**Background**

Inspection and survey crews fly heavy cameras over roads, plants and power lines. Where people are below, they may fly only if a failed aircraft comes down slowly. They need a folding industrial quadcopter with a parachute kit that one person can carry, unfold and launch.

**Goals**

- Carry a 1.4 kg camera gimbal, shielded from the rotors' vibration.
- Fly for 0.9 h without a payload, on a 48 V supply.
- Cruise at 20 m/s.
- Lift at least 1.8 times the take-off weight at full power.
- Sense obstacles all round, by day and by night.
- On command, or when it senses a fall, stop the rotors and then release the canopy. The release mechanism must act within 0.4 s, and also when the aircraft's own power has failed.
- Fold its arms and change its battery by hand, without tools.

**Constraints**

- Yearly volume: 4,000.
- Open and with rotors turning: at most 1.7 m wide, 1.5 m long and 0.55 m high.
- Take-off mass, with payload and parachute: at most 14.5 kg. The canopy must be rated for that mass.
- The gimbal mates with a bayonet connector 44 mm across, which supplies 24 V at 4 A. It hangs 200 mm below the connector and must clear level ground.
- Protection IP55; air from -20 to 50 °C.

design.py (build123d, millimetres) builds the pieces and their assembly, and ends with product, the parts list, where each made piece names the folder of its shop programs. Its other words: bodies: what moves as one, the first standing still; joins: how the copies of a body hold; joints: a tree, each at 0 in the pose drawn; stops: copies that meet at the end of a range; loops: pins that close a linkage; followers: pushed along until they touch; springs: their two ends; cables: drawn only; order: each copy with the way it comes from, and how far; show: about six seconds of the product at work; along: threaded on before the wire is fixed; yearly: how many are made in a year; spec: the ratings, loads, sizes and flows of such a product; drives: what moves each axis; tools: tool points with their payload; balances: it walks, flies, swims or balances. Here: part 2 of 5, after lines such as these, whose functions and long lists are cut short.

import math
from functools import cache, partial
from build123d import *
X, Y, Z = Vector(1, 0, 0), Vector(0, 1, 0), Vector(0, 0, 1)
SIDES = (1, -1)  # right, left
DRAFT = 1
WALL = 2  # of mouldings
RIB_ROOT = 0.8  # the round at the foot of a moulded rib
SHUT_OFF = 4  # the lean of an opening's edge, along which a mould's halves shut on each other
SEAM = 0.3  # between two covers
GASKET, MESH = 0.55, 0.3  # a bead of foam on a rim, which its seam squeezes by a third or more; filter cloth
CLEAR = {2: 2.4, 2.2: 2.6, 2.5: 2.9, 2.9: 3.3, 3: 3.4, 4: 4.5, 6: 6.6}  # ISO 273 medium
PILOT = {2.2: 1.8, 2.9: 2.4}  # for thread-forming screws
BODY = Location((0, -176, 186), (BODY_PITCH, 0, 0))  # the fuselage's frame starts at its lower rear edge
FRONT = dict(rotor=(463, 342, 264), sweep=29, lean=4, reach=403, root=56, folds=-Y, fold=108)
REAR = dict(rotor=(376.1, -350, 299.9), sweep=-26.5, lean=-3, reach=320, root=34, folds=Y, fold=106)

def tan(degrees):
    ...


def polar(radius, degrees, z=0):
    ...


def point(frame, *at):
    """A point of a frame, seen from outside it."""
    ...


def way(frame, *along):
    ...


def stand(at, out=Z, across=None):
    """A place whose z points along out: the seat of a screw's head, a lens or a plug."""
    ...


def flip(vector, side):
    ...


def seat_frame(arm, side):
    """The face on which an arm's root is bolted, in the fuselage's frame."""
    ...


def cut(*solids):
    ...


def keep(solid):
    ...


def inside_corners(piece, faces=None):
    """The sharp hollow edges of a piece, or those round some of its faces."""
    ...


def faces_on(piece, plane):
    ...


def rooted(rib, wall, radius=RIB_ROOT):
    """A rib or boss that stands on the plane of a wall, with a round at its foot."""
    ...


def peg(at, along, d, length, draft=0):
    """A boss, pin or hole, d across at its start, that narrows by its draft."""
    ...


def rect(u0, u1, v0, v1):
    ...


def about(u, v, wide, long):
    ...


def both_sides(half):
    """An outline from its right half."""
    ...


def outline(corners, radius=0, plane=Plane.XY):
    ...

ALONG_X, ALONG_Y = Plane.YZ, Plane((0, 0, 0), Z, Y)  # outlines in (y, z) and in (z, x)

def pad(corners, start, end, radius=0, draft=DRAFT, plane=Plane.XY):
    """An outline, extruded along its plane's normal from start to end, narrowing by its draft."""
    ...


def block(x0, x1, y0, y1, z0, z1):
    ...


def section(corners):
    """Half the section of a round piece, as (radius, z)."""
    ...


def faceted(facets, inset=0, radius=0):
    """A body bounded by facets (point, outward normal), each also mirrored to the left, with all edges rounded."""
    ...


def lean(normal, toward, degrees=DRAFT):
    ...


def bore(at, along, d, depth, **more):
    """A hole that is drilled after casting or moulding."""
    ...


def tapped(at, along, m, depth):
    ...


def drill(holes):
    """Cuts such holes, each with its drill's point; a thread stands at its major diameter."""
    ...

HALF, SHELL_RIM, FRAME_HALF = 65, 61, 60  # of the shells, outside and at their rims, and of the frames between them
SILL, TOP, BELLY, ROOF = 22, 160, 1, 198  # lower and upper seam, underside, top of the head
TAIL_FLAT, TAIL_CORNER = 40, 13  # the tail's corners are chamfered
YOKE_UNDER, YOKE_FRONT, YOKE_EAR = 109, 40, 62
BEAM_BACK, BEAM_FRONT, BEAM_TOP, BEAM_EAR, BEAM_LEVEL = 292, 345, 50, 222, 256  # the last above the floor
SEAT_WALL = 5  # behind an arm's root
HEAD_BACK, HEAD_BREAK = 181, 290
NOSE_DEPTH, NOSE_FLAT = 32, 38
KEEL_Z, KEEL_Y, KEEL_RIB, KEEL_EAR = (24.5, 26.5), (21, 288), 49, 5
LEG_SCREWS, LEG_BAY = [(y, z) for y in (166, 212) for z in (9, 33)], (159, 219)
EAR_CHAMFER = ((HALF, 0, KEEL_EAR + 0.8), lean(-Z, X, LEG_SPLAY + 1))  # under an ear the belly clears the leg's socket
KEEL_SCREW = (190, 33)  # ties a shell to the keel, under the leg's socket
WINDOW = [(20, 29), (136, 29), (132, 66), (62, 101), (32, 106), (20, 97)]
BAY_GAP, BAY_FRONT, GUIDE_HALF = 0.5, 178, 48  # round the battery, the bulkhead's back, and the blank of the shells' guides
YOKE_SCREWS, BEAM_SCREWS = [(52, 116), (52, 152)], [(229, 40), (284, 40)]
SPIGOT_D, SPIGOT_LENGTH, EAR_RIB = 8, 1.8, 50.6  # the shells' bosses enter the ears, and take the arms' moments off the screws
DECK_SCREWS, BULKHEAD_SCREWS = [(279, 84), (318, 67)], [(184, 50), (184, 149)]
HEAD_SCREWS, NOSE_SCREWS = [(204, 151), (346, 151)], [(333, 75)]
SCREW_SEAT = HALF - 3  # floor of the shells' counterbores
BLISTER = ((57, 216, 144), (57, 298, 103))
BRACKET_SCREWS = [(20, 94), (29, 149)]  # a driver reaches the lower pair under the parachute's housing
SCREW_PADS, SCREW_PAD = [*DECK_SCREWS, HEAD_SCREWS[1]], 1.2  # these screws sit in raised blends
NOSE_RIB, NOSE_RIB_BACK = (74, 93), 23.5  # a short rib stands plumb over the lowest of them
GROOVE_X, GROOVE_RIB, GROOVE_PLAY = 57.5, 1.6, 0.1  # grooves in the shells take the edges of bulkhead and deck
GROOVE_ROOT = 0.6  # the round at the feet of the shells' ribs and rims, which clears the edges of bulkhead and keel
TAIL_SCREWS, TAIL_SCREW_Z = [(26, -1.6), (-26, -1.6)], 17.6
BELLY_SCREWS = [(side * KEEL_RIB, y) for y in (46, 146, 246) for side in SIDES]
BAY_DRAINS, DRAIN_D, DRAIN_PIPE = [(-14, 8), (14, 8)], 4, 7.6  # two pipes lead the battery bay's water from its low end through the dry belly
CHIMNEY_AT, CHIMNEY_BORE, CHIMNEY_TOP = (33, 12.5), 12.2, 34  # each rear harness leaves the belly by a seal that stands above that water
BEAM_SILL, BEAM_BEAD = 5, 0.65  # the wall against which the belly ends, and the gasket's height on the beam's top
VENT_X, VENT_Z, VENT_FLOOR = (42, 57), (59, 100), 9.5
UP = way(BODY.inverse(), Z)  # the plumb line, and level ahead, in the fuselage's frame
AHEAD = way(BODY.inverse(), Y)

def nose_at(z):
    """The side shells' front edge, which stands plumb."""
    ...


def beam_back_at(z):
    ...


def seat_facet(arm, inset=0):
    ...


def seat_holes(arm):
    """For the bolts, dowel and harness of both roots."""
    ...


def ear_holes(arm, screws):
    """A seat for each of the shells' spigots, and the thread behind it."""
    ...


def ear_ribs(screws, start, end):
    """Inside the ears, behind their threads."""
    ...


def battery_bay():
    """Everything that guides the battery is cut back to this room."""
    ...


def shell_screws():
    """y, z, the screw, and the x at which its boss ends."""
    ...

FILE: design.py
def blister(inset=0):
    start, end = map(Vector, BLISTER)
    along = (end - start).normalized()
    cone = Solid.make_cone(18 - inset, 8.3 - inset, (end - start).length, Plane(start, z_dir=along))
    face = lean(-along, X, 35).normalized()
    return cone.split(Plane(start + X * 7 - face * inset, z_dir=face), Keep.BOTTOM) & block(HALF - WALL - (inset > 0), 90, 0, 400, 0, 200)


def shell_edge():
    low = SILL + SEAM
    return [(TAIL_CORNER + SEAM, low), (LEG_BAY[0] - SEAM, low), (LEG_BAY[0] - SEAM, KEEL_Z[1] + SEAM), (LEG_BAY[1] + SEAM, KEEL_Z[1] + SEAM), (LEG_BAY[1] + SEAM, low),
            (beam_back_at(low) - SEAM, low), (BEAM_BACK - SEAM, BEAM_TOP + SEAM), (nose_at(BEAM_TOP), BEAM_TOP + SEAM), (nose_at(TOP), TOP), (YOKE_FRONT + SEAM, TOP),
            (YOKE_FRONT + SEAM, YOKE_UNDER - SEAM), (TAIL_CORNER + SEAM, YOKE_UNDER - SEAM)]


def shell_room(inset):
    return Solid.extrude(Face(outline(shell_edge(), plane=ALONG_X.offset(SHELL_RIM)).outer_wire().offset_2d(-inset, Kind.INTERSECTION)), X * (HALF - inset - SHELL_RIM))


def shell_openings():
    """The window on the battery, and the hole by which air leaves the head."""
    return [pad(WINDOW, HALF, GUIDE_HALF, 3, 3, ALONG_X) - battery_bay(), peg((80, BLISTER[0][1] + 4, BLISTER[0][2] - 2), -X, 8.2, 20, SHUT_OFF)]


def groove_ribs():
    """Behind and before the bulkhead; under, over and behind the deck."""
    (under, top), back, far = DECK_Z, DECK_Y[0] - GROOVE_PLAY, GROOVE_PLAY + GROOVE_RIB
    return [rect(BAY_FRONT - far, BAY_FRONT - GROOVE_PLAY, KEEL_Z[1] + 1, TOP - 1), rect(BAY_FRONT + WALL + GROOVE_PLAY, BAY_FRONT + WALL + far, 56, 143),
            [(back - GROOVE_RIB, under - far), (270, under - far), (270, under - GROOVE_PLAY), (back, under - GROOVE_PLAY), (back, top + GROOVE_PLAY), (270, top + GROOVE_PLAY),
             (270, top + far), (back - GROOVE_RIB, top + far)]]


def make_side_shell(side):
    low, rim, (opening, air), roof = SILL + SEAM, SHELL_RIM, shell_openings(), BEAM_TOP + SEAM
    room, inside = shell_room(WALL), ALONG_X.offset(HALF - WALL)
    eaves = [(BEAM_BACK, roof), (nose_at(BEAM_TOP), roof), (nose_at(BEAM_TOP + WALL), roof + WALL), (BEAM_BACK, roof + WALL)]
    with BuildPart() as shell:
        add(pad(shell_edge(), rim, HALF, draft=2, plane=ALONG_X))
        cut(room.fillet(GROOVE_ROOT, room.edges().group_by(Axis.X)[-1]))
        for ledge, inner in ((rect(30, LEG_BAY[0] - 3, low, low + WALL), 53), (rect(LEG_BAY[1] + 3, BEAM_BACK - 28, low, low + WALL), 53),  # the keel lies on these two
                             (eaves, 50), (rect(YOKE_EAR + 1, BAY_FRONT - 1, TOP - WALL, TOP), GUIDE_HALF)):
            add(pad(ledge, rim, inner, draft=0.6, plane=ALONG_X))
        seat, out = seat_facet(FRONT, SEAM)
        add(pad(eaves, rim, 80, draft=0.6, plane=ALONG_X).split(Plane(seat, z_dir=out), Keep.BOTTOM))  # roofs the beam's corner
        frame = Face(outline(WINDOW, 3, inside).outer_wire().offset_2d(WALL))
        add(rooted(Solid.extrude_taper(frame if frame.normal_at().X < 0 else -frame, X * (GUIDE_HALF + WALL - HALF), 3), inside, GROOVE_ROOT))
        cut(opening)
        add(pad(rect(19, 134, 55, 58), GUIDE_HALF, HALF - 1, plane=ALONG_X))
        cut(battery_bay())
        for rib in (rect(228, 229.6, low + 6, 112), rect(144, 145.6, 30, TOP - 1), rect(145, BAY_FRONT - 1, 93, 94.6), rect(BAY_FRONT + WALL + 1, 310, 93, 94.6)):
            add(rooted(pad(rib, HALF - WALL, FRAME_HALF + SEAM, plane=ALONG_X), inside, GROOVE_ROOT))
        add([rooted(pad(rib, HALF - WALL, GROOVE_X, plane=ALONG_X), inside, GROOVE_ROOT) for rib in groove_ribs()])
        add(blister())
        hollow = blister(WALL).solid()
        cut(hollow.fillet(RIB_ROOT, hollow.edges().filter_by(GeomType.ELLIPSE)), air)
        cut(pad([(316, 68), (316.4, 68.8), (160.4, 146.8), (160, 146)], HALF, HALF - 0.5, draft=0, plane=ALONG_X))
        for y, z in ((77, 97), (116, 78)):
            add(Solid.make_cone(4.5, 2, 11, Plane((HALF - 1.8, y, z))) & block(HALF - 1, 70, 0, 200, 0, 200))
        add([peg((HALF - 0.6, y, z), X, 12, SCREW_PAD + 0.6, 45) for y, z in SCREW_PADS])
        add(pad([(nose_at(z) - NOSE_RIB_BACK + side * 1.6, z) for side, z in ((-1, NOSE_RIB[0]), (1, NOSE_RIB[0]), (1, NOSE_RIB[1]), (-1, NOSE_RIB[1]))], HALF, HALF + 0.8, 1.4, 30, ALONG_X))
        for y, z, d, end in (*shell_screws(), (*KEEL_SCREW, 3, FRAME_HALF)):
            spigot = (y, z) in YOKE_SCREWS + BEAM_SCREWS
            add(peg((HALF - WALL, y, z), -X, 12 if spigot else 9.4, HALF - WALL - end, DRAFT))
            if spigot:
                add(peg((end, y, z), -X, SPIGOT_D - 0.1, SPIGOT_LENGTH))
            cut(peg((SCREW_SEAT, y, z), X, 6.4, HALF + SCREW_PAD - SCREW_SEAT), peg((HALF, y, z), -X, CLEAR[d], 9))
        for y, z in LEG_SCREWS[1::2]:
            add(peg((HALF - WALL, y, z), -X, 9, HALF - WALL - FRAME_HALF, DRAFT))
            cut(peg((HALF, y, z), -X, CLEAR[4], 7))
        if side < 0:
            mirror(about=Plane.YZ, mode=Mode.REPLACE)
    return shell.part


YOKE_EAR_END = ((0, YOKE_EAR - 1, TOP), lean(Y, Z, SHUT_OFF))
YOKE_WALL = 5  # at the back, where the parachute's bracket bears


def yoke_room():
    """Behind the seats, and between the ears."""
    walls = [((0, YOKE_WALL, YOKE_UNDER), lean(-Y, Z, 1.3)), seat_facet(REAR, SEAT_WALL), ((0, 0, TOP - 2.4), Z), ((0, 0, YOKE_UNDER - 30), -Z)]
    seats = faceted([*walls, ((0, YOKE_FRONT - 2.4, YOKE_UNDER), lean(Y, Z, 1.3))], radius=1.5)
    ears = pad(rect(4.8 - FRAME_HALF, FRAME_HALF - 4.8, 28, YOKE_EAR + 20), YOKE_UNDER, TOP - 2.4, draft=1.3) & faceted([YOKE_EAR_END])
    return seats + ears.cut(*ear_ribs(YOKE_SCREWS, TOP, YOKE_UNDER))


def cast_yoke():
    """Carries both rear arms round the back of the battery."""
    with BuildPart() as yoke:
        add(faceted([((0, 0, YOKE_UNDER), lean(-Y, Z)), seat_facet(REAR), ((0, YOKE_FRONT, YOKE_UNDER), lean(Y, Z)), ((0, 0, TOP), Z), ((0, 0, YOKE_UNDER - 10), -Z)], radius=1.5))
        split(bisect_by=Plane.XY.offset(YOKE_UNDER))
        add(pad(rect(-FRAME_HALF, FRAME_HALF, YOKE_FRONT - 6, YOKE_EAR + 5), YOKE_UNDER, TOP) & faceted([YOKE_EAR_END]))
        cut(yoke_room(), pad(rect(-BATTERY_HALF - BAY_GAP, BATTERY_HALF + BAY_GAP, BATTERY_Y[0] - BAY_GAP, 120), TOP - 4, TOP, 6, 0))
        for side in SIDES:
            (x0, z0), (x1, z1) = BRACKET_SCREWS
            add(pad(rect(side * x0 - 4.5, side * x0 + 4.5, 1.2, 8.6), TOP - 1, YOKE_UNDER))
            add(pad(rect(*sorted((side * x0, side * (x1 + 4.5))), 1.2, 7.4), TOP - 1, z1 - 5))
            add(pad(rect(side * x0 - 3.6, side * x0 + 3.6, WALL, 7.7), YOKE_UNDER, z0 - 5, draft=0.5))  # the tail panel is screwed to this tab
    return yoke.part


YOKE_BACK = stand((0, 0, YOKE_UNDER), lean(-Y, Z), X) * Pos(0, -YOKE_UNDER, 0)  # on the drafted face that carries the parachute; y is the height


def yoke_holes():
    kit = [tapped(point(YOKE_BACK, side * x, z, -WALL - 0.2 if z < YOKE_UNDER else 0), way(YOKE_BACK, -Z), 3, 9) for side in SIDES for x, z in BRACKET_SCREWS]
    return [*seat_holes(REAR), *ear_holes(REAR, YOKE_SCREWS), *kit]


def make_yoke():
    with BuildPart() as yoke:
        add(cast_yoke())
        drill(yoke_holes())
    return yoke.part


LEVEL = point(BODY.inverse(), 0, 0, BEAM_LEVEL)  # a point of the beam's level underside
BEAM_EAR_UNDER, BEAM_EAR_END = KEEL_Z[1] + 3, ((0, BEAM_EAR, BEAM_TOP), lean(-Y, -Z, SHUT_OFF))
BEAM_CORNER = 13  # from an arm's axis: the corner between seat and ear is filled up to the heads of the root's bolts
HAUNCH_Y, HAUNCH_RADIUS = KEEL_Y[1] + 0.2, 4  # each ear sweeps round the keel's edge and down to the sill
HAUNCH_FOOT = ((FRAME_HALF - 4, 0, BEAM_SILL), (1, 0, -0.7))  # clears the belly's chamfer


def under_beam_ears():
    with BuildSketch() as side:
        add(outline([(BEAM_EAR, BEAM_SILL), (beam_back_at(BEAM_SILL), BEAM_SILL), (HAUNCH_Y, BEAM_EAR_UNDER), (BEAM_EAR, BEAM_EAR_UNDER)]))
        fillet(side.vertices().sort_by_distance((HAUNCH_Y, BEAM_EAR_UNDER))[0], HAUNCH_RADIUS)
    return Solid.extrude(ALONG_X.offset(-FRAME_HALF) * side.sketch.face(), X * 2 * FRAME_HALF)


def beam_room():
    """Behind the seats, and between the ears."""
    walls = [seat_facet(FRONT, SEAT_WALL), (LEVEL + UP * 2.5, -UP), ((0, 0, BEAM_TOP + 30), Z)]
    corner = point(seat_frame(FRONT, 1), 0, BEAM_CORNER, 0), way(seat_frame(FRONT, 1), Y)
    seats = faceted([*walls, corner, ((0, BEAM_FRONT - 2.6, BEAM_TOP), lean(Y, -Z, 1.3)), ((0, BEAM_BACK + 2.4, BEAM_TOP), lean(-Y, -Z, 1.3))], radius=1.5)
    between = FRAME_HALF - 5
    sides = [((between, 0, BEAM_TOP), lean(X, -Z, 1.3)), ((between - (BEAM_TOP - BEAM_EAR_UNDER) * tan(1.3), 0, BEAM_EAR_UNDER), lean(X, -Z, SHUT_OFF))]
    ears = faceted([*walls[1:], *sides, ((0, BEAM_BACK + 6, 0), Y), BEAM_EAR_END, ((0, 0, BEAM_SILL), -Z)])
    return seats + ears.cut(*ear_ribs(BEAM_SCREWS, -10, BEAM_TOP))


def beam_skin(inset=0):
    return faceted([((0, BEAM_FRONT, BEAM_TOP), lean(Y, -Z)), seat_facet(FRONT), ((0, BEAM_BACK, BEAM_TOP), lean(-Y, -Z)), (LEVEL, -UP), ((0, 0, BEAM_TOP + 10), Z)], inset, 2)


def cast_front_beam():
    """Carries both front arms and the gimbal mount."""
    ears = (pad(rect(-FRAME_HALF, FRAME_HALF, BEAM_EAR, BEAM_BACK + 6), BEAM_TOP, BEAM_SILL) & faceted([BEAM_EAR_END, HAUNCH_FOOT])) - under_beam_ears()
    with BuildPart() as beam:
        add(beam_skin())
        split(bisect_by=Plane.XY.offset(BEAM_TOP), keep=Keep.BOTTOM)
        add(ears)
        cut(beam_room())
        for x, y in MOUNT_SCREWS:
            add(BODY.inverse() * peg((x, y, BEAM_LEVEL + 2), Z, 15, 4, 30))
    return beam.part


def front_beam_holes():
    return [*seat_holes(FRONT), *ear_holes(FRONT, BEAM_SCREWS), *(tapped(point(BODY.inverse(), x, y, BEAM_LEVEL), UP, 3, 7.5) for x, y in MOUNT_SCREWS),
            bore(point(BODY.inverse(), *GIMBAL_LEAD, BEAM_LEVEL), UP, GIMBAL_WAY, 4)]


def make_front_beam():
    with BuildPart() as beam:
        add(cast_front_beam())
        drill(front_beam_holes())
    return beam.part


POWER_AT, POWER_SIZE, POWER_Z = (0, 96), (90, 84), 21  # the power board hangs under the keel
POWER_HOLES = [(x, y) for x in (-33, 33) for y in (-37, 37)]
POWER_SUPPLY = [(x, 5.5 - POWER_SIZE[1] / 2) for x in (-5.6, 5.6)]  # plus and minus
ARM_PLUGS = (19, 22)  # front and rear, to each side of the middle
POWER_PLUGS = {"radar": (-22, 8), "lamp": (4, 8), "ranger": (22, 8), "port": (-31, 19), "payload": (-7, 20), "flight": (0, 29), "button": (31, 10), "pack": (41, -26)}  # in the board's frame
SOCKET_Y, SOCKET_SCREWS, SOCKET_Z = 29.3, (-17.5, 17.5), 20.5  # the battery's socket
SOCKET_SIZE, SOCKET_RISE = (24.6, 4), 3.3  # its spigot stands above the wet floor, in a pocket of the pack's plug
SOCKET_SEAL = (1, 0.8)  # a sleeve round the spigot, free and as keel and plug squeeze it: it seals without a clamp, wherever the pack stands
EJECTORS, RISER = [(-32, 156), (32, 156)], (0, 236)
BELLY_POST = 13  # where the keel's posts meet the belly's, and how deep its ribs between the legs go


def round_socket(wall, z0, z1, draft=0):
    """The socket's spigot, grown by a wall."""
    return pad(about(0, 0, *(size + 2 * wall for size in SOCKET_SIZE)), z0, z1, 1 + wall, draft)


def keel_plate(grown=0):
    """Behind the legs its edge keeps a seam from the tail panel, and from the shells' walls and rims; grown: with its gasket."""
    (under, top), (ear_back, ear_front), step = KEEL_Z, LEG_BAY, WALL + 2 * SEAM - grown
    rim, wall = SHELL_RIM - SEAM + grown, HALF - WALL - SEAM + grown
    half = [(rim, TAIL_CORNER), (rim, TAIL_CORNER + step), (wall, TAIL_CORNER + step), (wall, ear_back - step), (rim, ear_back - step), (rim, ear_back - grown), (HALF, ear_back - grown),
            (HALF, ear_front), (FRAME_HALF, ear_front), (FRAME_HALF, KEEL_Y[1])]
    return pad(both_sides(half), under, top, draft=0) + (tail_skin(WALL + SEAM - grown) & block(-HALF, HALF, -10, TAIL_CORNER + grown, under, top))


def round_ear(grown, x0, x1):
    """The outline of the keel's ears, which carry the legs, from x0 to x1."""
    (under, top), back, front = KEEL_Z, LEG_BAY[0] - grown, LEG_BAY[1] + grown
    draft = (under - KEEL_EAR) * tan(SHUT_OFF)
    return pad([(back, top + grown), (back, under), (back + draft, KEEL_EAR - grown), (front - draft, KEEL_EAR - grown), (front, under), (front, top + grown)], x0, x1, draft=0, plane=ALONG_X)


def cast_keel():
    """The battery bay's watertight floor, and the tie between the legs."""
    under, top = KEEL_Z
    with BuildPart() as keel:
        add(keel_plate())
        for side in SIDES:
            add(pad(about(side * KEEL_RIB, (KEEL_Y[0] + KEEL_Y[1]) / 2 + 4, 2.6, KEEL_Y[1] - KEEL_Y[0] - 12), under, 15, draft=2))
            add(pad(about(side * HALF, sum(LEG_BAY) / 2, 8, LEG_BAY[1] - LEG_BAY[0]), under, KEEL_EAR) & round_ear(0, -HALF, HALF))
            add(peg(flip((*CHIMNEY_AT, top), side), Z, CHIMNEY_BORE + 4, CHIMNEY_TOP - top, 2))
            cut(peg(flip((*CHIMNEY_AT, CHIMNEY_TOP), side), -Z, CHIMNEY_BORE, CHIMNEY_TOP - under, DRAFT))
            for y, z in (*LEG_SCREWS, KEEL_SCREW):
                add(pad(about(side * 58, y, 12, 7.6), under, KEEL_EAR) if z < under else pad(about(side * 56, y, 8, 7.6), top, z + 4.5))
            for y, _ in LEG_SCREWS[::2]:
                add(pad(about(side * 44, y, 22, 4.6), under, 7, draft=1.5))
        for y, _ in LEG_SCREWS[::2]:  # the landing bends the keel between the legs
            add(pad(about(0, y, 70, 4.6), under, BELLY_POST, draft=1.5))
        add(pad(about(0, LEG_SCREWS[3][0], 108, 3), top, LEG_SCREWS[3][1] + 4, draft=1.5))
        add(pad(rect(-20, 20, KEEL_Y[0] - 0.6, BATTERY_Y[0] + 0.9), top, top + 5, draft=8))  # leads the battery on to its socket
        add([peg((x, y, under), -Z, 7.4, under - BELLY_POST, 1.5) for x, y in BELLY_SCREWS])
        add([peg((POWER_AT[0] + x, POWER_AT[1] + y, under), -Z, 7, under - POWER_Z, 2) for x, y in POWER_HOLES])
        add([peg((x, y, under), -Z, 10, 4.5, 2) for x, y in EJECTORS])
        add([peg((x, SOCKET_Y, under), -Z, 7, under - SOCKET_Z, 2) for x in SOCKET_SCREWS])
        cut(Pos(0, SOCKET_Y) * round_socket(SOCKET_SEAL[1], top, under, 1.5), *(peg((*at, under), Z, DRAIN_D, top - under, -3) for at in BAY_DRAINS))
        cut(*(pad(opening, top, under, 1, 3) for opening in (about(*RISER, 44, 30), about(0, 270, 70, 22))))  # ahead of the bulkhead, between two dry rooms
    return keel.part


def keel_holes():
    return [*(tapped((*at, BELLY_POST), Z, 3, 8) for at in BELLY_SCREWS), *(tapped((POWER_AT[0] + x, POWER_AT[1] + y, POWER_Z), Z, 3, 7) for x, y in POWER_HOLES),
            *(tapped((x, SOCKET_Y, SOCKET_Z), Z, 3, 7.5) for x in SOCKET_SCREWS), *(tapped((*at, KEEL_Z[0] - 4.5), Z, 6, 9) for at in EJECTORS),
            *(tapped((side * (HALF if z < KEEL_Z[0] else FRAME_HALF), y, z), -X * side, 4, 9.5) for side in SIDES for y, z in LEG_SCREWS),
            *(tapped((side * FRAME_HALF, *KEEL_SCREW), -X * side, 3, 9.5) for side in SIDES)]


def make_keel():
    with BuildPart() as keel:
        add(cast_keel())
        drill(keel_holes())
    return keel.part


def lug(side, y, z, root, plane, wide=6.4):
    """Takes a thread-forming screw from a side shell; it stands on its frame's plate at root."""
    x = side * (FRAME_HALF - 3.9)
    corners, height = (about(z, x, wide, 7.8), y) if plane is ALONG_Y else (about(x, y, 7.8, wide), z)
    return pad(corners, root, height + math.copysign(3, height - root), draft=0.5, plane=plane)


def side_pins(screws, d):
    """The cored pilot holes for the side shells' screws, as (side, solid)."""
    return [(side, peg((side * 70, y, z), -X * side, PILOT[d], 19)) for side in SIDES for y, z in screws]


def boss_rooms():
    return [peg((side * FRAME_HALF, y, z), X * side, 9.8, 5) for side in SIDES for y, z in BULKHEAD_SCREWS]


def bulkhead_plate(grown=0):
    """Its edges keep a seam from the keel, and from the shells' walls, rims and bosses; grown: with its gasket."""
    low, rim, wall, step = KEEL_Z[1] + SEAM - grown, SHELL_RIM - SEAM + grown, HALF - WALL - SEAM + grown, WALL + SEAM
    bottom, top = low + step, TOP - step + grown
    half = [(low, rim), (bottom, rim), (bottom, wall), (top, wall), (top, rim), (TOP, rim)]
    plate = pad([*half, *((z, -x) for z, x in reversed(half))], BAY_FRONT, BAY_FRONT + WALL, draft=0, plane=ALONG_Y)
    flange = pad(rect(TOP - WALL, TOP, -rim, rim), BAY_FRONT + WALL, HEAD_BACK + 7, draft=0.5, plane=ALONG_Y)  # the head's gasket lies on it
    return plate.cut(*boss_rooms()) + flange


def make_bulkhead():
    """The battery bay's front wall."""
    low, back, front = KEEL_Z[1] + SEAM, BAY_FRONT, BAY_FRONT + WALL
    ribs = [pad(rect(low + 2, TOP - WALL / 2, x - 0.8, x + 0.8), front, back + 7, plane=ALONG_Y) for x in (-48, 0, 48)]
    ribs += [pad(about(z, 0, WALL, 112), front, back + 12, plane=ALONG_Y) for _, z in BULKHEAD_SCREWS]  # they tie the shells against one arm's thrust
    guides = [pad(about((low + TOP) / 2, side * 43.5, TOP - low - 4, 1.6), back, back - 3, plane=ALONG_Y) for side in SIDES]  # for the battery
    with BuildPart() as wall:
        add(bulkhead_plate())
        add([rooted(rib, ALONG_Y.offset(front)) for rib in ribs])
        add(rooted(pad(rect(TOP - WALL, TOP - WALL / 2, -56, 56), front, HEAD_BACK + 7, draft=0.5, plane=ALONG_Y), ALONG_Y.offset(front)))  # under the flange
        add([lug(side, y, z, front, ALONG_Y) for side in SIDES for y, z in BULKHEAD_SCREWS])
        add([rooted(guide, ALONG_Y.offset(back), RIB_ROOT / 2) - battery_bay() for guide in guides])
        cut(*(pad(about(z, x, 5, 34), back, back + WALL, 2, 0, ALONG_Y) for x in (-24, 24) for z in range(66, 140, 11)))  # air passes on to the battery
        cut(*(pin for _, pin in side_pins(BULKHEAD_SCREWS, 2.9)))
    return wall.part


DECK_Z, DECK_Y, DECK_POST = (75, 77), (196, 324), 82
FLIGHT_AT, FLIGHT_SIZE = (0, 224), (76, 46)
FLIGHT_HOLES = [(x, y) for x in (-34, 34) for y in (-19, 19)]
FLIGHT_PLUGS = {"power": (25, 4), "kit": (22, -17)}
COMPUTER_AT, COMPUTER_SIZE, COMPUTER_PLUG_Z = (0, 287), (68, 56, 7), 85.5
COMPUTER_HOLES = [(x, y) for x in (-30, 30) for y in (-23, 23)]
SINK_BASE, SINK_HEIGHT, FAN_SIZE, FAN_DEPTH, FAN_PITCH = 2.5, 17, 50, 10, 40
INTAKE_Y, INTAKE_Z, INTAKE_SIZE, INTAKE_DEPTH, INTAKE_PITCH = 365, 96, 60, 15, 50  # a second fan, on a collar in the nose, drives outside air through the head
FAN_HOLES, INTAKE_HOLES = ([(x * pitch / 2, y * pitch / 2) for x in SIDES for y in SIDES] for pitch in (FAN_PITCH, INTAKE_PITCH))


def make_deck():
    """Carries flight controller and vision computer."""
    under, top = DECK_Z
    with BuildPart() as deck:
        add(pad(rect(-FRAME_HALF, FRAME_HALF, *DECK_Y), under, top, 3, 0))
        for rib in (*(about(x, sum(DECK_Y) / 2, 1.6, DECK_Y[1] - DECK_Y[0] - 4) for x in (-52, 52)), *(about(0, y, 104, 1.6) for y in (DECK_Y[0] + 3, 253, DECK_SCREWS[1][0]))):
            add(pad(rib, under, under - 6))
        add([lug(side, y, z, top if z > top else under, Plane.XY) for side in SIDES for y, z in DECK_SCREWS])
        for (x0, y0), holes in ((FLIGHT_AT, FLIGHT_HOLES), (COMPUTER_AT, COMPUTER_HOLES)):
            for x, y in holes:
                add(peg((x0 + x, y0 + y, top), Z, 5.2, DECK_POST - top, DRAFT))
                cut(peg((x0 + x, y0 + y, DECK_POST), -Z, PILOT[2.2], DECK_POST - under))
        cut(*(pad(about(side * x, y, wide, 28), under, top, 3, 0) for side in SIDES for x, y, wide in ((45.5, 224, 9), (44, 285, 11))))  # for the leads
        cut(*(pin for _, pin in side_pins(DECK_SCREWS, 2.9)))
    return deck.part


def sink_section():
    fins = sorted([*((x, 1.4) for x in (-25, -14, -8.4, -2.8, 2.8, 8.4, 14, 25)), *((side * FAN_PITCH / 2, 4.6) for side in SIDES)])
    comb = [corner for x, w in reversed(fins) for corner in ((x + w / 2, SINK_BASE), (x + w / 2, SINK_HEIGHT), (x - w / 2, SINK_HEIGHT), (x - w / 2, SINK_BASE))]
    half = COMPUTER_SIZE[0] / 2
    return [(-half, 0), (half, 0), (half, SINK_BASE), *comb, (-half, SINK_BASE)]


def sink_holes():
    return [*(bore((*at, SINK_BASE), -Z, CLEAR[2.2], 4) for at in COMPUTER_HOLES), *(tapped((*at, SINK_HEIGHT), -Z, 3, 8) for at in FAN_HOLES)]


def make_heat_sink():
    with BuildPart() as sink:
        extrude(outline(sink_section(), plane=Plane.XZ), COMPUTER_SIZE[1] / 2, both=True)
        drill(sink_holes())
    return sink.part


# ---------------------------------------------------------------- covers
EYE_D, EYE_BARREL, EYE_DEPTH = 16, 10, 8  # a fisheye camera's bezel and barrel
LOW_EYE, LOW_TURRET = ((52.5, 9, 4.5), (0.3, -0.62, -0.72)), (52, TAIL_CORNER, 24)
HIGH_EYES = [((53, 284, 201), (0.5, -0.45, 0.74)), ((53, 362, 183), (0.5, 0.45, 0.74))]
TAIL_CHAMFER = Vector(TAIL_CORNER, TAIL_FLAT - HALF, 0)
NOSE_CHAMFER = X * NOSE_DEPTH + AHEAD * (HALF - NOSE_FLAT)
NOSE_EYE = (Vector(HALF, nose_at(76), 76) + (AHEAD * NOSE_DEPTH - X * (HALF - NOSE_FLAT)) / 2, NOSE_CHAMFER)
PILOT_CAMERA = (Vector(0, nose_at(143), 143) + AHEAD * NOSE_DEPTH, AHEAD)
BELLY_UNITS = {"radar": (22, 78, 40, 40), "lamp": (0, 36, 16, 8), "ranger": (-26, 30, 14, 9)}  # x, y and size of the opening
PORTS, PORT_SIZE = [(-30, 126), (30, 126)], (11, 6)
KIT_PORT = (34, 236)  # on the roof
SCANNER_AT, SCANNER_D, SCANNER_TOP = (0, 129), 60, 480  # in the product's frame
LOCK_AT, LOCK_PEG, LOCK_PEG_D = Vector(0, 197, ROOF), 7, 4
LOCK_SCREWS, LOCK_BASE = [Vector(-22, 12), Vector(22, 12), Vector(0, 41)], 7.94  # a broad base spreads the battery's pull over the roof
BUTTON_AT, BUTTON_HOLE = Vector(-30, 240, ROOF), 12.2  # a 12 mm panel button switches the aircraft on
ROOF_LEVEL = point(BODY, 0, HEAD_BREAK, ROOF).Z


def eye_holes(*eyes):
    return [bore(flip(at, side), -flip(out, side), EYE_BARREL + 0.1, 4) for at, out in eyes for side in (SIDES if Vector(at).X else (1,))]


@cache
def tail_skin(inset=0):
    facets = [((0, 0, 0), -Y), ((TAIL_FLAT, 0, 0), TAIL_CHAMFER), ((0, 0, 0), -Z), ((0, 0, TOP), Z), ((0, 50, 0), Y)]
    with BuildPart() as skin:
        add(faceted(facets, inset, 12))
        for side in SIDES:
            add(stand((side * LOW_TURRET[0], LOW_TURRET[1], SILL), Z, Y) * Solid.make_sphere(LOW_TURRET[2] / 2 - inset))
            cut(pad(rect(VENT_Z[0] - inset, VENT_Z[1] + inset, *sorted((side * (VENT_X[0] - inset), side * (VENT_X[1] + inset)))), -1, VENT_FLOOR + inset, 2.5 + inset, 4, ALONG_Y))
    return skin.part


def tail_pins():
    return [peg((x, y, SILL - 5), Z, PILOT[2.2], 11) for x, y in TAIL_SCREWS]


def make_tail_panel():
    low, high = SILL + SEAM, YOKE_UNDER - SEAM
    with BuildPart() as panel:
        add(tail_skin())
        cut(tail_skin(WALL))
        for x, y in TAIL_SCREWS:
            add([peg((x, y, low), Z, 6, 7), block(x - 3, x + 3, y, 1, low, low + 7)])
        keep(pad(rect(low, high, 0.9 - HALF, HALF - 0.9), TAIL_CORNER, -6, draft=0.6, plane=ALONG_Y))
        hidden = inside_corners(panel.part) - inside_corners(panel.part, faces_on(panel.part, ALONG_Y.offset(VENT_FLOOR)))
        fillet(hidden.filter_by_position(Axis.Z, VENT_Z[0] - 2 * WALL, high), RIB_ROOT)  # round the backs of the vents
        for side in SIDES:
            slots = [about(VENT_Z[0] + 4.4 + 4.6 * row, side * (VENT_X[0] + 4.6 + 5.8 * column), 3, 4.4) for row in range(8) for column in range(2)]
            cut(*(pad(slot, VENT_FLOOR, VENT_FLOOR + WALL, draft=0, plane=ALONG_Y) for slot in slots))
            foot = flip((BRACKET_SCREWS[0][0], 0, BRACKET_SCREWS[0][1]), side)
            add(peg(foot, -Y, 8, (YOKE_UNDER - foot.Z - 3) * tan(DRAFT)))  # level with the yoke's back, under the parachute's bracket
            cut(peg(foot - Y, Y, CLEAR[3], WALL + 1))
        cut(*tail_pins())
    return panel.part

@cache
def belly_skin(inset=0):
    eye, out = map(Vector, LOW_EYE)
    ends = [((0, 0, SILL + 15), Z), ((0, BEAM_BACK + 20, 0), Y)]
    with BuildPart() as skin:
        add(faceted([((HALF, 0, SILL), lean(X, -Z, 2)), ((HALF, 0, 13), (13, 0, -9)), ((0, 0, BELLY), -Z), ((0, 0, SILL), lean(-Y, -Z, 2)), ((0, 0, 13), (0, -1, -1)),
                     ((TAIL_FLAT, 0, SILL), lean(TAIL_CHAMFER, -Z, 2)), (eye - out * 2.5, out), *ends], inset, 3))
        add(faceted([((50, 0, BELLY), (1, 0, -0.7)), (LEVEL, -UP), ((0, 0, 8 + 2 * inset), Z), ends[1]], inset, 3))  # the chin
        box = pad(about(0, sum(LEG_BAY) / 2, 2 * (HALF - 0.1 - inset), LEG_BAY[1] - LEG_BAY[0] + 2 * (WALL + SEAM - inset)), SILL, BELLY + inset, draft=2)
        add(box & faceted([EAR_CHAMFER], inset))  # boxes in the keel's ears
        for side in SIDES:
            face = flip(out, side).normalized()
            turret = peg((side * LOW_TURRET[0], LOW_TURRET[1], SILL + 1), -Z, LOW_TURRET[2] - 2 * inset, SILL + 4 - inset, 1.5)
            add(turret.split(Plane(flip(eye, side) - face * inset, z_dir=face), Keep.BOTTOM))
    return skin.part


def belly_openings():
    return [*(about(*unit) for unit in BELLY_UNITS.values()), *(about(*at, *PORT_SIZE) for at in PORTS)]


def belly_notches():
    """For the keel's two ears, and for the front beam."""
    beam = [(beam_back_at(z) - SEAM, z) for z in (-15, SILL + 1)] + [(BEAM_FRONT, SILL + 1), (BEAM_FRONT, -15)]
    return [round_ear(SEAM, -70, 70), pad(beam, -80, 80, draft=0, plane=ALONG_X)]


def moulded_belly():
    with BuildPart() as belly:
        add(belly_skin())
        cut(belly_skin(WALL))
        for x, y in BELLY_SCREWS:
            add(peg((x, y, BELLY + WALL), Z, 10, BELLY_POST - BELLY - WALL, DRAFT))
            cut(peg((x, y, BELLY - 1), Z, 6.8, BELLY_POST - BELLY - 1, DRAFT), peg((x, y, BELLY), Z, CLEAR[3], BELLY_POST))
        split(bisect_by=Plane.XY.offset(SILL), keep=Keep.BOTTOM)
        for x, y in TAIL_SCREWS:
            add([peg((x, y, SILL), -Z, 7.2, 8, DRAFT), peg((x, y, SILL), Z, 5.4, SEAM + 0.1)])  # the tail panel sits on this boss
            cut(peg((x, y, BELLY), Z, 4.8, TAIL_SCREW_Z - BELLY, 0.5), peg((x, y, BELLY), Z, CLEAR[2.2], SILL))
        cut(*belly_notches())
        cut(*(pad(opening, BELLY, BELLY + WALL, 1, 0) for opening in belly_openings()))
        for at in BAY_DRAINS:
            add(peg((*at, KEEL_Z[0] - SEAM), -Z, DRAIN_PIPE, KEEL_Z[0], -DRAFT) & belly_skin(WALL / 2))
            cut(*(peg((*at, KEEL_Z[0] / 2), end, DRAIN_D, KEEL_Z[0] / 2, -0.5) for end in (Z, -Z)))
    return belly.part


def make_belly():
    with BuildPart() as belly:
        add(moulded_belly())
        drill(eye_holes(LOW_EYE))
    return belly.part


def head_turret(at, out, inset):
    """Round an upper fisheye camera. The room in it has round corners."""
    face = Plane(at, z_dir=out).offset(-inset)
    turret = peg((at[0] - 1.5, at[1], TOP + 1), Z, 24 - 2 * inset, at[2] + 7 - TOP - inset, 1.5)
    if inset < WALL:
        return turret.split(face, Keep.BOTTOM)
    room = turret.fillet(WALL / 2, turret.edges().group_by(Axis.Z)[-1]).split(face, Keep.BOTTOM).solid()
    return room.fillet(RIB_ROOT, faces_on(room, face)[0].edges())


@cache
def head_skin(inset=0):
    corner = Vector(HALF, nose_at(TOP), TOP)
    with BuildPart() as skin:
        add(faceted([(corner, lean(X, Z, 2)), ((HALF, 0, 175), (23, 0, 15)), ((0, 0, ROOF), Z), ((0, HEAD_BREAK, ROOF), UP), ((0, HEAD_BACK, TOP), lean(-Y, Z, 2)),
                     (corner, lean((NOSE_DEPTH, HALF - NOSE_FLAT, 0), Z, 4)), (corner + Y * (NOSE_DEPTH + 1), lean(Y, Z, 4)), ((0, 0, TOP - 20), -Z)], inset, 5))
        for turret in (head_turret(at, out, inset) for at, out in HIGH_EYES):
            add([turret, turret.mirror(Plane.YZ)])
    return skin.part


def moulded_head():
    with BuildPart() as head:
        add(head_skin())
        fillet(inside_corners(head.part).sort_by(SortBy.LENGTH)[-2:], WALL / 4)  # at the feet of the front turrets
        cut(head_skin(WALL))
        split(bisect_by=Plane.XY.offset(TOP + SEAM))
        for side in SIDES:
            for y, z in HEAD_SCREWS:
                add(pad(about(side * (FRAME_HALF - 2.45), y, 5.5, 5.1), ROOF - 7, z - 4, draft=0.5) & head_skin(WALL / 2))
        cut(*(pin for _, pin in side_pins(HEAD_SCREWS, 2.2)))
        cut(peg(LOCK_AT, -Z, 5.2, WALL), peg(LOCK_AT + DETENT_AT, -Z, 5.3, WALL), *(peg(LOCK_AT + at, -Z, CLEAR[3], WALL) for at in LOCK_SCREWS))
        cut(pad(about(*KIT_PORT, *PORT_SIZE), ROOF, ROOF - WALL, 1, 0), peg(BUTTON_AT, -Z, BUTTON_HOLE, WALL))
        cut(*(peg(LOCK_AT + polar(LOCK_PEG, angle), -Z, LOCK_PEG_D + 0.3, WALL) for angle in (90, 180)))  # the lock's peg runs between these ends
        revolve(Pos(LOCK_AT) * Rot(0, 0, 90) * section(about(LOCK_PEG, -WALL / 2, LOCK_PEG_D + 0.3, WALL)), Axis(LOCK_AT, Z), 90, mode=Mode.SUBTRACT)
    return head.part


SCANNER_SCREWS = [polar(22, 30 + 120 * k) for k in range(3)]
SCANNER = Pos(*SCANNER_AT, ROOF_LEVEL)


def head_holes():
    deck = BODY.inverse() * SCANNER
    return [*eye_holes(*HIGH_EYES), bore(deck.position, -UP, 12, 3), *(bore(point(deck, at), -UP, CLEAR[3], 3) for at in SCANNER_SCREWS)]


def make_head():
    with BuildPart() as head:
        add(moulded_head())
        drill(head_holes())
    return head.part


NOSE_RIM = Plane((0, nose_at(TOP) + SEAM, TOP), z_dir=AHEAD)


@cache
def nose_skin(inset=0):
    corner, foot = Vector(HALF, nose_at(TOP), TOP), Vector(0, nose_at(BEAM_TOP), BEAM_TOP + SEAM)
    skin = faceted([(corner, lean(X, Y, 2)), (corner, NOSE_CHAMFER), (corner + AHEAD * NOSE_DEPTH, AHEAD), (corner + Z * 10, Z), (foot, lean(-Z, Y)), (foot + Y * 18, (0, 1, -1.6)),
                    (corner - AHEAD * 30, -AHEAD)], inset, 3)
    return skin.split(Plane(corner - Z * inset, z_dir=lean(Z, Y)), Keep.BOTTOM)  # its edge stays sharp, under the head's gasket


def intake_wall(z):
    """The inside of the nose's front wall."""
    return nose_at(z) + (NOSE_DEPTH - WALL) / AHEAD.Y


def intake_outline(inset=0):
    """Inside the fan's collar, which leaves the corners to the screws."""
    half, flat = INTAKE_SIZE / 2 - 1.4 - inset, 16.5 - inset / 2
    return both_sides([(flat, -half), (half, -flat), (half, flat), (flat, half)])


def moulded_nose():
    with BuildPart() as nose:
        add(nose_skin())
        cut(nose_skin(WALL))
        split(bisect_by=NOSE_RIM)
        fillet(inside_corners(nose.part), WALL / 2)
        for side in SIDES:
            for y, z in NOSE_SCREWS:
                add(pad(about(z, side * (FRAME_HALF - 2.45), 9, 5.4), y + 30, y - 4, draft=0.5, plane=ALONG_Y) & nose_skin(WALL / 2))
        cut(*(pin for _, pin in side_pins(NOSE_SCREWS, 2.2)))
        far = nose_at(TOP) + NOSE_DEPTH
        outside, inside = ([(INTAKE_Z + z, x) for z, x in intake_outline(inset)] for inset in (-WALL, 0))
        front = Plane((0, intake_wall(INTAKE_Z), INTAKE_Z), z_dir=AHEAD)
        collar = pad(outside, far, INTAKE_Y, 2 * WALL, 0.5, ALONG_Y).split(front, Keep.BOTTOM)
        way_in = pad(inside, INTAKE_Y, far, WALL, 0.5, ALONG_Y).split(front, Keep.BOTTOM)
        posts = [peg((x, INTAKE_Y, INTAKE_Z + z), Y, 5.6, far - INTAKE_Y, -0.5) & nose_skin(WALL / 2) for x, z in INTAKE_HOLES]
        add([rooted(collar, front), *posts])
        cut(way_in.fillet(RIB_ROOT, faces_on(way_in, front)[0].edges()))
        cut(*(peg((x, INTAKE_Y, INTAKE_Z + z), Y, PILOT[2.9] + 0.1, intake_wall(INTAKE_Z + z) - INTAKE_Y - 0.5, 0.5) for x, z in INTAKE_HOLES))
        for row in range(-3, 4):  # the intake's slots
            z, wide = INTAKE_Z + 7 * row, 15 if abs(row) == 3 else 23.5
            cut(*(pad(about(z, side * (1 + wide / 2), 4.8, wide), intake_wall(z) - 2, intake_wall(z) + 5, 1.2, 0, ALONG_Y) for side in SIDES))
    return nose.part


def make_nose():
    with BuildPart() as nose:
        add(moulded_nose())
        drill(eye_holes(NOSE_EYE, PILOT_CAMERA))
    return nose.part


def make_head_gasket():
    """It grows higher over the nose, whose top falls away."""
    rim, corner, reach = TOP + SEAM, nose_at(TOP), NOSE_DEPTH + 8
    under = [(BAY_FRONT, rim - GASKET), (corner, rim - GASKET), (corner + reach, rim - GASKET - reach * tan(DRAFT))]
    with BuildPart() as gasket:
        add(head_skin() & pad([*under, (corner + reach, rim), (BAY_FRONT, rim)], -80, 80, draft=0, plane=ALONG_X))
        cut(head_skin(WALL))
    return gasket.part


def make_belly_gasket():
    """On the rim round the tail, from one of the keel's ears to the other."""
    with BuildPart() as gasket:
        add(belly_skin() & block(-80, 80, -20, LEG_BAY[0] - GASKET, SILL, SILL + GASKET))
        cut(belly_skin(WALL), *(peg((*at, SILL), Z, 5.5, GASKET) for at in TAIL_SCREWS))
    return gasket.part


def make_sill_gasket():
    """On the belly's rim, from an ear to the front beam."""
    with BuildPart() as gasket:
        add(block(-WALL / 2, WALL / 2, LEG_BAY[1] + GASKET, beam_back_at(SILL) - GASKET, SILL, SILL + GASKET))
    return gasket.part


def in_shells(bead, across):
    """A bead round a plate that stands between the shells follows the rounds in their corners."""
    wall = HALF - WALL - SEAM + GASKET
    return bead.fillet(GROOVE_ROOT + GASKET - SEAM, [edge for edge in bead.edges().filter_by(across) if abs(abs(edge.center().X) - wall) < 0.01])


def make_keel_gasket():
    """Along the battery bay's floor, and round both ears."""
    with BuildPart() as gasket:
        add(in_shells(keel_plate(GASKET), Axis.Z))
        add([round_ear(GASKET, side * SHELL_RIM, side * (HALF - SEAM)) & faceted([EAR_CHAMFER]) for side in SIDES])
        cut(keel_plate(), round_ear(0, -HALF, HALF))
    return gasket.part


def make_tail_gasket():
    """Stops the seam between tail panel and shell, from the belly's gasket up to the keel's."""
    with BuildPart() as gasket:
        add(pad(about(0, 0, WALL, KEEL_Z[1] - SILL - GASKET), 0, GASKET, draft=0))
    return gasket.part


def make_beam_gasket():
    """Against the belly's end and the shells' edges, and on the beam's top under shells and nose."""
    top, edge = BEAM_TOP + BEAM_BEAD, BEAM_BACK + 2.2
    ends = [(belly_skin() - belly_skin(WALL)) & block(-80, 80, BEAM_BACK - 1, edge, -15, SILL), *(block(x, x + WALL, BEAM_BACK - 1, edge, SILL, top) for x in (-HALF, HALF - WALL))]
    with BuildPart() as gasket:
        add(beam_skin() & block(-90, 90, BEAM_BACK - 1, BEAM_FRONT + 1, BEAM_TOP, top))
        cut(beam_skin(2.2), block(-SHELL_RIM, SHELL_RIM, BEAM_BACK - 1, BEAM_BACK + 8, BEAM_TOP, top))
        add([(end & beam_skin(-GASKET)) - beam_skin() for end in ends])
    return gasket.part


def make_bulkhead_gasket():
    """Keeps the battery bay's water from the avionics."""
    with BuildPart() as gasket:
        add(in_shells(bulkhead_plate(GASKET), Axis.Y))
        cut(bulkhead_plate())
    return gasket.part


def make_nose_gasket():
    """Down both sides of the nose's rim, and along its foot."""
    with BuildPart() as gasket:
        add(nose_skin())
        cut(nose_skin(WALL), block(-80, 80, 300, 450, TOP + SEAM - GASKET, ROOF), block(-FRAME_HALF, FRAME_HALF, 300, 450, TOP - 10, ROOF))
        split(bisect_by=NOSE_RIM, keep=Keep.BOTTOM)
        split(bisect_by=NOSE_RIM.offset(-GASKET))
    return gasket.part


def make_intake_filter():
    with BuildPart() as mesh:
        add(pad(intake_outline(1.3), 0, MESH, draft=0))
    return mesh.part


def make_side_filter():
    """Closes a blister from inside; x runs along the blister."""
    with BuildPart() as mesh:
        add(pad([(-2, -14), (3, -16.5), (95, -5), (95, 5), (3, 16.5), (-2, 14)], 0, MESH, draft=0))
    return mesh.part


# ---------------------------------------------------------------- battery and its lock, in the fuselage's frame
BATTERY_HALF, BATTERY_Y, BATTERY_DRAFT = 50, (23, 177), 0.6
COLLAR_HALF, COLLAR_Y, COLLAR_Z = 51, (4, 178), (164, 174)
LID_BACK, LID_FRONT = 188, 196  # heights
CELLS, CELL_SIZE, CELL_TAB = 13, (90, 9.5, 136), 3
CELL_PAD, CELL_PAD_RADIUS = (86, 130, 1.2), 3  # foam before each cell: the thirteen give 11 mm, so the cells can swell by 9%
END_PLATE = (33.3, 1.6)  # back and thickness: keeps the stack off the plug and its leads
CELL_PITCH, CELL_FIRST, CELL_Z = CELL_SIZE[1] + CELL_PAD[2], sum(END_PLATE) + CELL_SIZE[1] / 2, KEEL_Z[1] + WALL
WATCHED_CELLS = (3, 8)  # each carries a thermistor
CASE_GROOVES, CASE_GROOVE = range(63, 90, 6), (34, 96, 2.6, 0.5)  # in the pack's sides, behind the shells' windows: heights; from, to, width and depth
FOOT_CHAMFER = 3  # leads the pack into its bay
CASE_ROOT, CARRIER_LEAD = 0.5, 0.2  # the round in the case's corners, and the chamfer by which the tray's skirt clears it
CARRIER_Z, CARRIER_BACK, CARRIER_WALL = 171, 14, 1.6  # a tray over the tabs carries board and fuse, so the pack is wired and tested before its lid goes on
BMS_AT, BMS_SIZE, BMS_Z, BMS_HOLES = (0, SOCKET_Y + 23), (84, 68), 176, [(-28, 0), (28, 0)]
BMS_PADS = {"minus": (7, -23), "plus": (-7, -23), "cells minus": (26, -23), "cells plus": (-26, 20), "sense": (0, BMS_SIZE[1] / 2)}  # in the board's frame
BMS_PLUGS = {"data": (-30, -BMS_SIZE[1] / 2), "key": (-BMS_SIZE[0] / 2, 10), "thermistors": (30, BMS_SIZE[1] / 2)}  # their mouths, at the board's edges
PLUG_SIZE, PLUG_HEIGHT, BLADE_X = (26, 5.4), 14, (-7, 7)  # the battery's plug and the socket's blades
PLUG_FLANGE, PLUG_SCREWS, PLUG_SEAT = (44, 7.8, 4.5), (-18, 18), 2.2  # the flange bears in a recess of the case, and two sunk screws hold it there
DATA_PINS = [(x, y) for x in (-1, 1) for y in (-1, 1)]  # by these the pack reports its charge, current, cells and temperature
KEY_AT, KEY_SIZE = (35, 76), (12, 34, 0.8)  # on the lid: wakes the pack, and shows its charge
LEVER_THICK, LEVER_WIDE, LEVER_REACH, LEVER_FLOOR, LOCK_SHOULDER = 7, 15, 32, 3.5, 6
LAND_FLAT, LAND_RAMP = 6, 8  # the lever rides up this ramp on the lid, drives the pack home, and leaves it no play
STRAP_Y, STRAP_THICK = (26, 140), 3  # the screws of the battery's handle
STRAP_SLEEVE, STRAP_SLIDE, STRAP_ARCH = (4.5, 3.3), 9, 8  # both ends slide on sleeves, so that the handle rises 29 under the fingers
STRAP_WASHER = (3.2, 9, 0.8)  # ISO 7093 M3
DETENT_AT, DETENT_BALL, DETENT_DEPTH = Vector(7, 0), 3, 0.7  # a sprung ball holds the lever shut and open, against 10 N at its tip
FUSE_AT, FUSE_SIZE, VENT_AT = (26, 137), (12, 41, 8), (-28, 137)  # on the tray, and under the lid
STRIP_WAYS = [(-24, SOCKET_Y + 1.5), (24, CELL_FIRST + (CELLS - 1) * CELL_PITCH - 1)]  # where the strips from the first and last cell come up


def case_skin(inset=0):
    low, high = COLLAR_Z
    body, collar = (rect(inset - half, half - inset, back + inset, front - inset) for half, (back, front) in ((BATTERY_HALF, BATTERY_Y), (COLLAR_HALF, COLLAR_Y)))
    well = pad(body, low + inset, KEEL_Z[1] + inset, 6 - inset, BATTERY_DRAFT)
    return well.chamfer(FOOT_CHAMFER - 0.9 * inset, None, well.edges().group_by(Axis.Z)[0]) + pad(collar, high, low + inset, 8 - inset)


def plug_recess():
    """For the plug's flange, open toward the back; and the pilot holes of its screws."""
    (wide, long, high), floor = PLUG_FLANGE, KEEL_Z[1]
    return [pad(rect(-wide / 2 - 0.2, wide / 2 + 0.2, BATTERY_Y[0], SOCKET_Y + long / 2 + 0.2), floor, floor + high),
            *(peg((x, SOCKET_Y, floor), Z, PILOT[2.2], PLUG_HEIGHT - 1.6) for x in PLUG_SCREWS)]


def case_grooves():
    start, end, wide, deep = CASE_GROOVE
    return [pad(rect(start, end, z - wide / 2, z + wide / 2), side * (BATTERY_HALF - deep - (COLLAR_Z[0] - z) * tan(BATTERY_DRAFT)), side * BATTERY_HALF, 0, -5, ALONG_X)
            for side in SIDES for z in CASE_GROOVES]


def make_battery_case():
    (wide, _, high), floor, wall = PLUG_FLANGE, KEEL_Z[1], BATTERY_Y[0] + WALL
    with BuildPart() as case:
        add(case_skin())
        cut(case_skin(WALL))
        fillet(inside_corners(case.part), CASE_ROOT)
        seat = [pad(rect(-wide / 2 - WALL, wide / 2 + WALL, wall, sum(END_PLATE) - 0.1), floor, floor + high + WALL),
                *(pad(rect(x - 2.6, x + 2.6, wall, SOCKET_Y + 2.6), floor, floor + PLUG_HEIGHT - 0.5) for x in PLUG_SCREWS)]
        add([lump & case_skin(WALL / 2) for lump in seat])
        cut(*case_grooves(), *plug_recess(), pad(about(0, SOCKET_Y, PLUG_SIZE[0] + 0.2, PLUG_SIZE[1] + 0.2), floor, floor + PLUG_HEIGHT, draft=0))
    return case.part


def carrier_room(inset=0):
    half, (ledge, _) = COLLAR_HALF - WALL - SEAM - inset, COLLAR_Z
    return pad(rect(-half, half, CARRIER_BACK + inset, COLLAR_Y[1] - WALL - SEAM - inset), ledge + WALL, CARRIER_Z - inset, 6 - inset)


def make_board_carrier():
    """Stands on the ledge in the case's collar, and the lid's tongues hold it down; the leads come up through its long slot."""
    under = CARRIER_Z - CARRIER_WALL
    with BuildPart() as carrier:
        add(carrier_room())
        chamfer(carrier.edges().group_by(Axis.Z)[0], CARRIER_LEAD)
        cut(carrier_room(CARRIER_WALL))
        cut(*(pad(way_up, under, CARRIER_Z, 2, 0) for way_up in (rect(-10, 10, CARRIER_BACK + 6, 166), *(about(*at, 22, 7) for at in STRIP_WAYS))))
        for x, y in BMS_HOLES:
            top = Vector(BMS_AT[0] + x, BMS_AT[1] + y, BMS_Z)
            add(peg(top, -Z, 5.2, BMS_Z - CARRIER_Z, -DRAFT))
            cut(peg(top, -Z, PILOT[2.2], BMS_Z - under - 0.8))
    return carrier.part


def make_end_plate():
    """Its ribs bear on the case's leaning rear wall, to each side of the plug and its leads."""
    (back, thick), (wide, _, high) = END_PLATE, CELL_SIZE
    low, top, seat = CELL_Z + 2, COLLAR_Z[0], PLUG_FLANGE[0] / 2 + WALL + SEAM

    def wall_at(z):
        return BATTERY_Y[0] + WALL + (COLLAR_Z[0] + WALL - z) * tan(BATTERY_DRAFT), z

    with BuildPart() as plate:
        add(pad(rect(CELL_Z, CELL_Z + high, -wide / 2, wide / 2), back, back + thick, 3, 0, ALONG_Y))
        cut(block(-seat, seat, back, back + thick, CELL_Z, CELL_Z + PLUG_FLANGE[2] + SEAM))
        ribs = [pad(rect(low + PLUG_HEIGHT * (abs(x) < seat), top, x - 0.7, x + 0.7), back, BATTERY_Y[0], plane=ALONG_Y) for x in (-40, -28, -16, 16, 28, 40)]
        add([rib & pad([wall_at(low), (back, low), (back, top), wall_at(top)], -wide, wide, draft=0, plane=ALONG_X) for rib in ribs])
        fillet(inside_corners(plate.part).filter_by(Axis.Z), RIB_ROOT)
    return plate.part


def make_cell_pad():
    with BuildPart() as foam:
        add(pad(about(0, 0, *CELL_PAD[:2]), 0, CELL_PAD[2], CELL_PAD_RADIUS, 0))
    return foam.part


def lid_skin(inset=0):
    rim, (back, front) = COLLAR_Z[1], COLLAR_Y
    slope = (0, LID_BACK - LID_FRONT, front - back)
    return faceted([((COLLAR_HALF, 0, rim), lean(X, Z, 3)), ((0, back, rim), lean(-Y, Z, 3)), ((0, front, rim), lean(Y, Z, 3)), ((0, back, LID_BACK), slope), ((0, 0, rim - 30), -Z)],
                   inset, 8)


def lid_at(x, y, depth=0):
    """A place on the lid's sloping top, or so deep under it."""
    back, front = COLLAR_Y
    return stand((x, y, LID_BACK + (LID_FRONT - LID_BACK) * (y - back) / (front - back)), (0, LID_BACK - LID_FRONT, front - back), X) * Pos(0, 0, -depth)


def strap_seats():
    return [lid_at(0, y).position + Z for y in STRAP_Y]


def make_battery_lid():
    rim = COLLAR_Z[1]
    with BuildPart() as lid:
        add(lid_skin())
        land = pad(rect(-24, 24, COLLAR_Y[1] - 18, COLLAR_Y[1] - 6), LID_FRONT - 3, ROOF, 3, 10)
        for side in SIDES:
            land = land.split(Plane((side * LAND_FLAT, 0, ROOF), z_dir=lean(Z, X * side, LAND_RAMP)), Keep.BOTTOM)
        add(land)
        cut(lid_skin(WALL))
        split(bisect_by=Plane.XY.offset(rim))
        for at in strap_seats():
            add([peg(at - Z * 2, Z, 12, 2, 10), peg(at - Z * 2, -Z, 6.6, 9.6, DRAFT)])
            cut(peg(at, -Z, PILOT[2.9] + 0.1, 10.6, 0.6))
        cut(peg(lid_at(*VENT_AT).position + Z, -Z, 3, 2 * WALL))  # a membrane lets the sealed pack breathe
        cut(peg(lid_at(*KEY_AT).position + Z, -Z, 3, 2 * WALL))  # for the key's lead
        for side in SIDES:  # tongues that find the case's collar
            add([pad(about(side * (COLLAR_HALF - WALL - 1.6), y, 3.2, 1.6), LID_FRONT, CARRIER_Z, draft=0.5) & lid_skin(WALL / 2) for y in (20, 120, 165)])
    return lid.part


def make_battery_strap():
    back, front = ((at.Y, at.Z) for at in strap_seats())
    end, way_d = STRAP_SLIDE + 6, STRAP_SLEEVE[0] + 0.2
    under = [(back[0] - end, back[1]), (back[0] + 8, back[1]), (back[0] + 36, back[1] + STRAP_ARCH + 1), (front[0] - 36, front[1] + STRAP_ARCH - 2), (front[0] - 8, front[1]), (front[0] + end, front[1])]
    with BuildPart() as strap:
        add(pad([*under, *((y, z + STRAP_THICK) for y, z in reversed(under))], -9, 9, draft=0, plane=ALONG_X))
        for at, out in zip(strap_seats(), (-1, 1)):
            with BuildSketch(Plane(at)):
                SlotCenterPoint((0, out * STRAP_SLIDE / 2), (0, 0), way_d)
            extrude(amount=STRAP_THICK, mode=Mode.SUBTRACT)
    return strap.part


def make_cell():
    wide, thick, high = CELL_SIZE
    with BuildPart() as cell:
        add(pad(about(0, 0, wide, thick), 0, high, 2, 0))
        chamfer(cell.edges().group_by(Axis.Z)[0], 1)
        add([block(x - 10, x + 10, -0.3, 0.3, high, high + CELL_TAB) for x in (-22, 22)])
    return cell.part


def make_battery_plug():
    wide, long, high = PLUG_FLANGE
    with BuildPart() as plug:
        add([pad(about(0, 0, *PLUG_SIZE), 0, PLUG_HEIGHT, draft=0), pad(about(0, 0, wide, long), 0, high, 0.5, 0)])
        cut(round_socket(SOCKET_SEAL[1], 0, SOCKET_RISE + 0.2))
        cut(*(pad(about(x, 0, 8.2, 1.4), 0, 12.5, draft=0) for x in BLADE_X), *(peg((*at, 0), Z, 1, 10) for at in DATA_PINS))
        for x in PLUG_SCREWS:
            cut(peg((x, 0, 0), Z, 4.8, PLUG_SEAT), peg((x, 0, 0), Z, CLEAR[2.2], high))
    return plug.part


def make_socket_seal():
    low, top = KEEL_Z[0] - KEEL_Z[1], SOCKET_RISE - 0.3
    with BuildPart() as seal:
        add(round_socket(SOCKET_SEAL[0], low, top))
        chamfer(seal.edges().group_by(Axis.Z)[-1], 0.6)
        cut(round_socket(0, low, top))
    return seal.part


def make_battery_socket():
    low = SOCKET_Z - KEEL_Z[1]
    with BuildPart() as socket:
        add(round_socket(0, low, SOCKET_RISE))
        add(pad(about(0, 0, 42, 7), low, low - 2.5, 3, 0))
        add([*(pad(about(x, 0, 8, 1.2), 0, 12, draft=0) for x in BLADE_X), *(peg((*at, 0), Z, 0.8, 9) for at in DATA_PINS)])
        add(pad(about(0, 0, 24, 7), low - 2.5, low - 8, 1, 0))
        cut(*(peg((x, 0, low), -Z, CLEAR[3], 3) for x in SOCKET_SCREWS))
    return socket.part
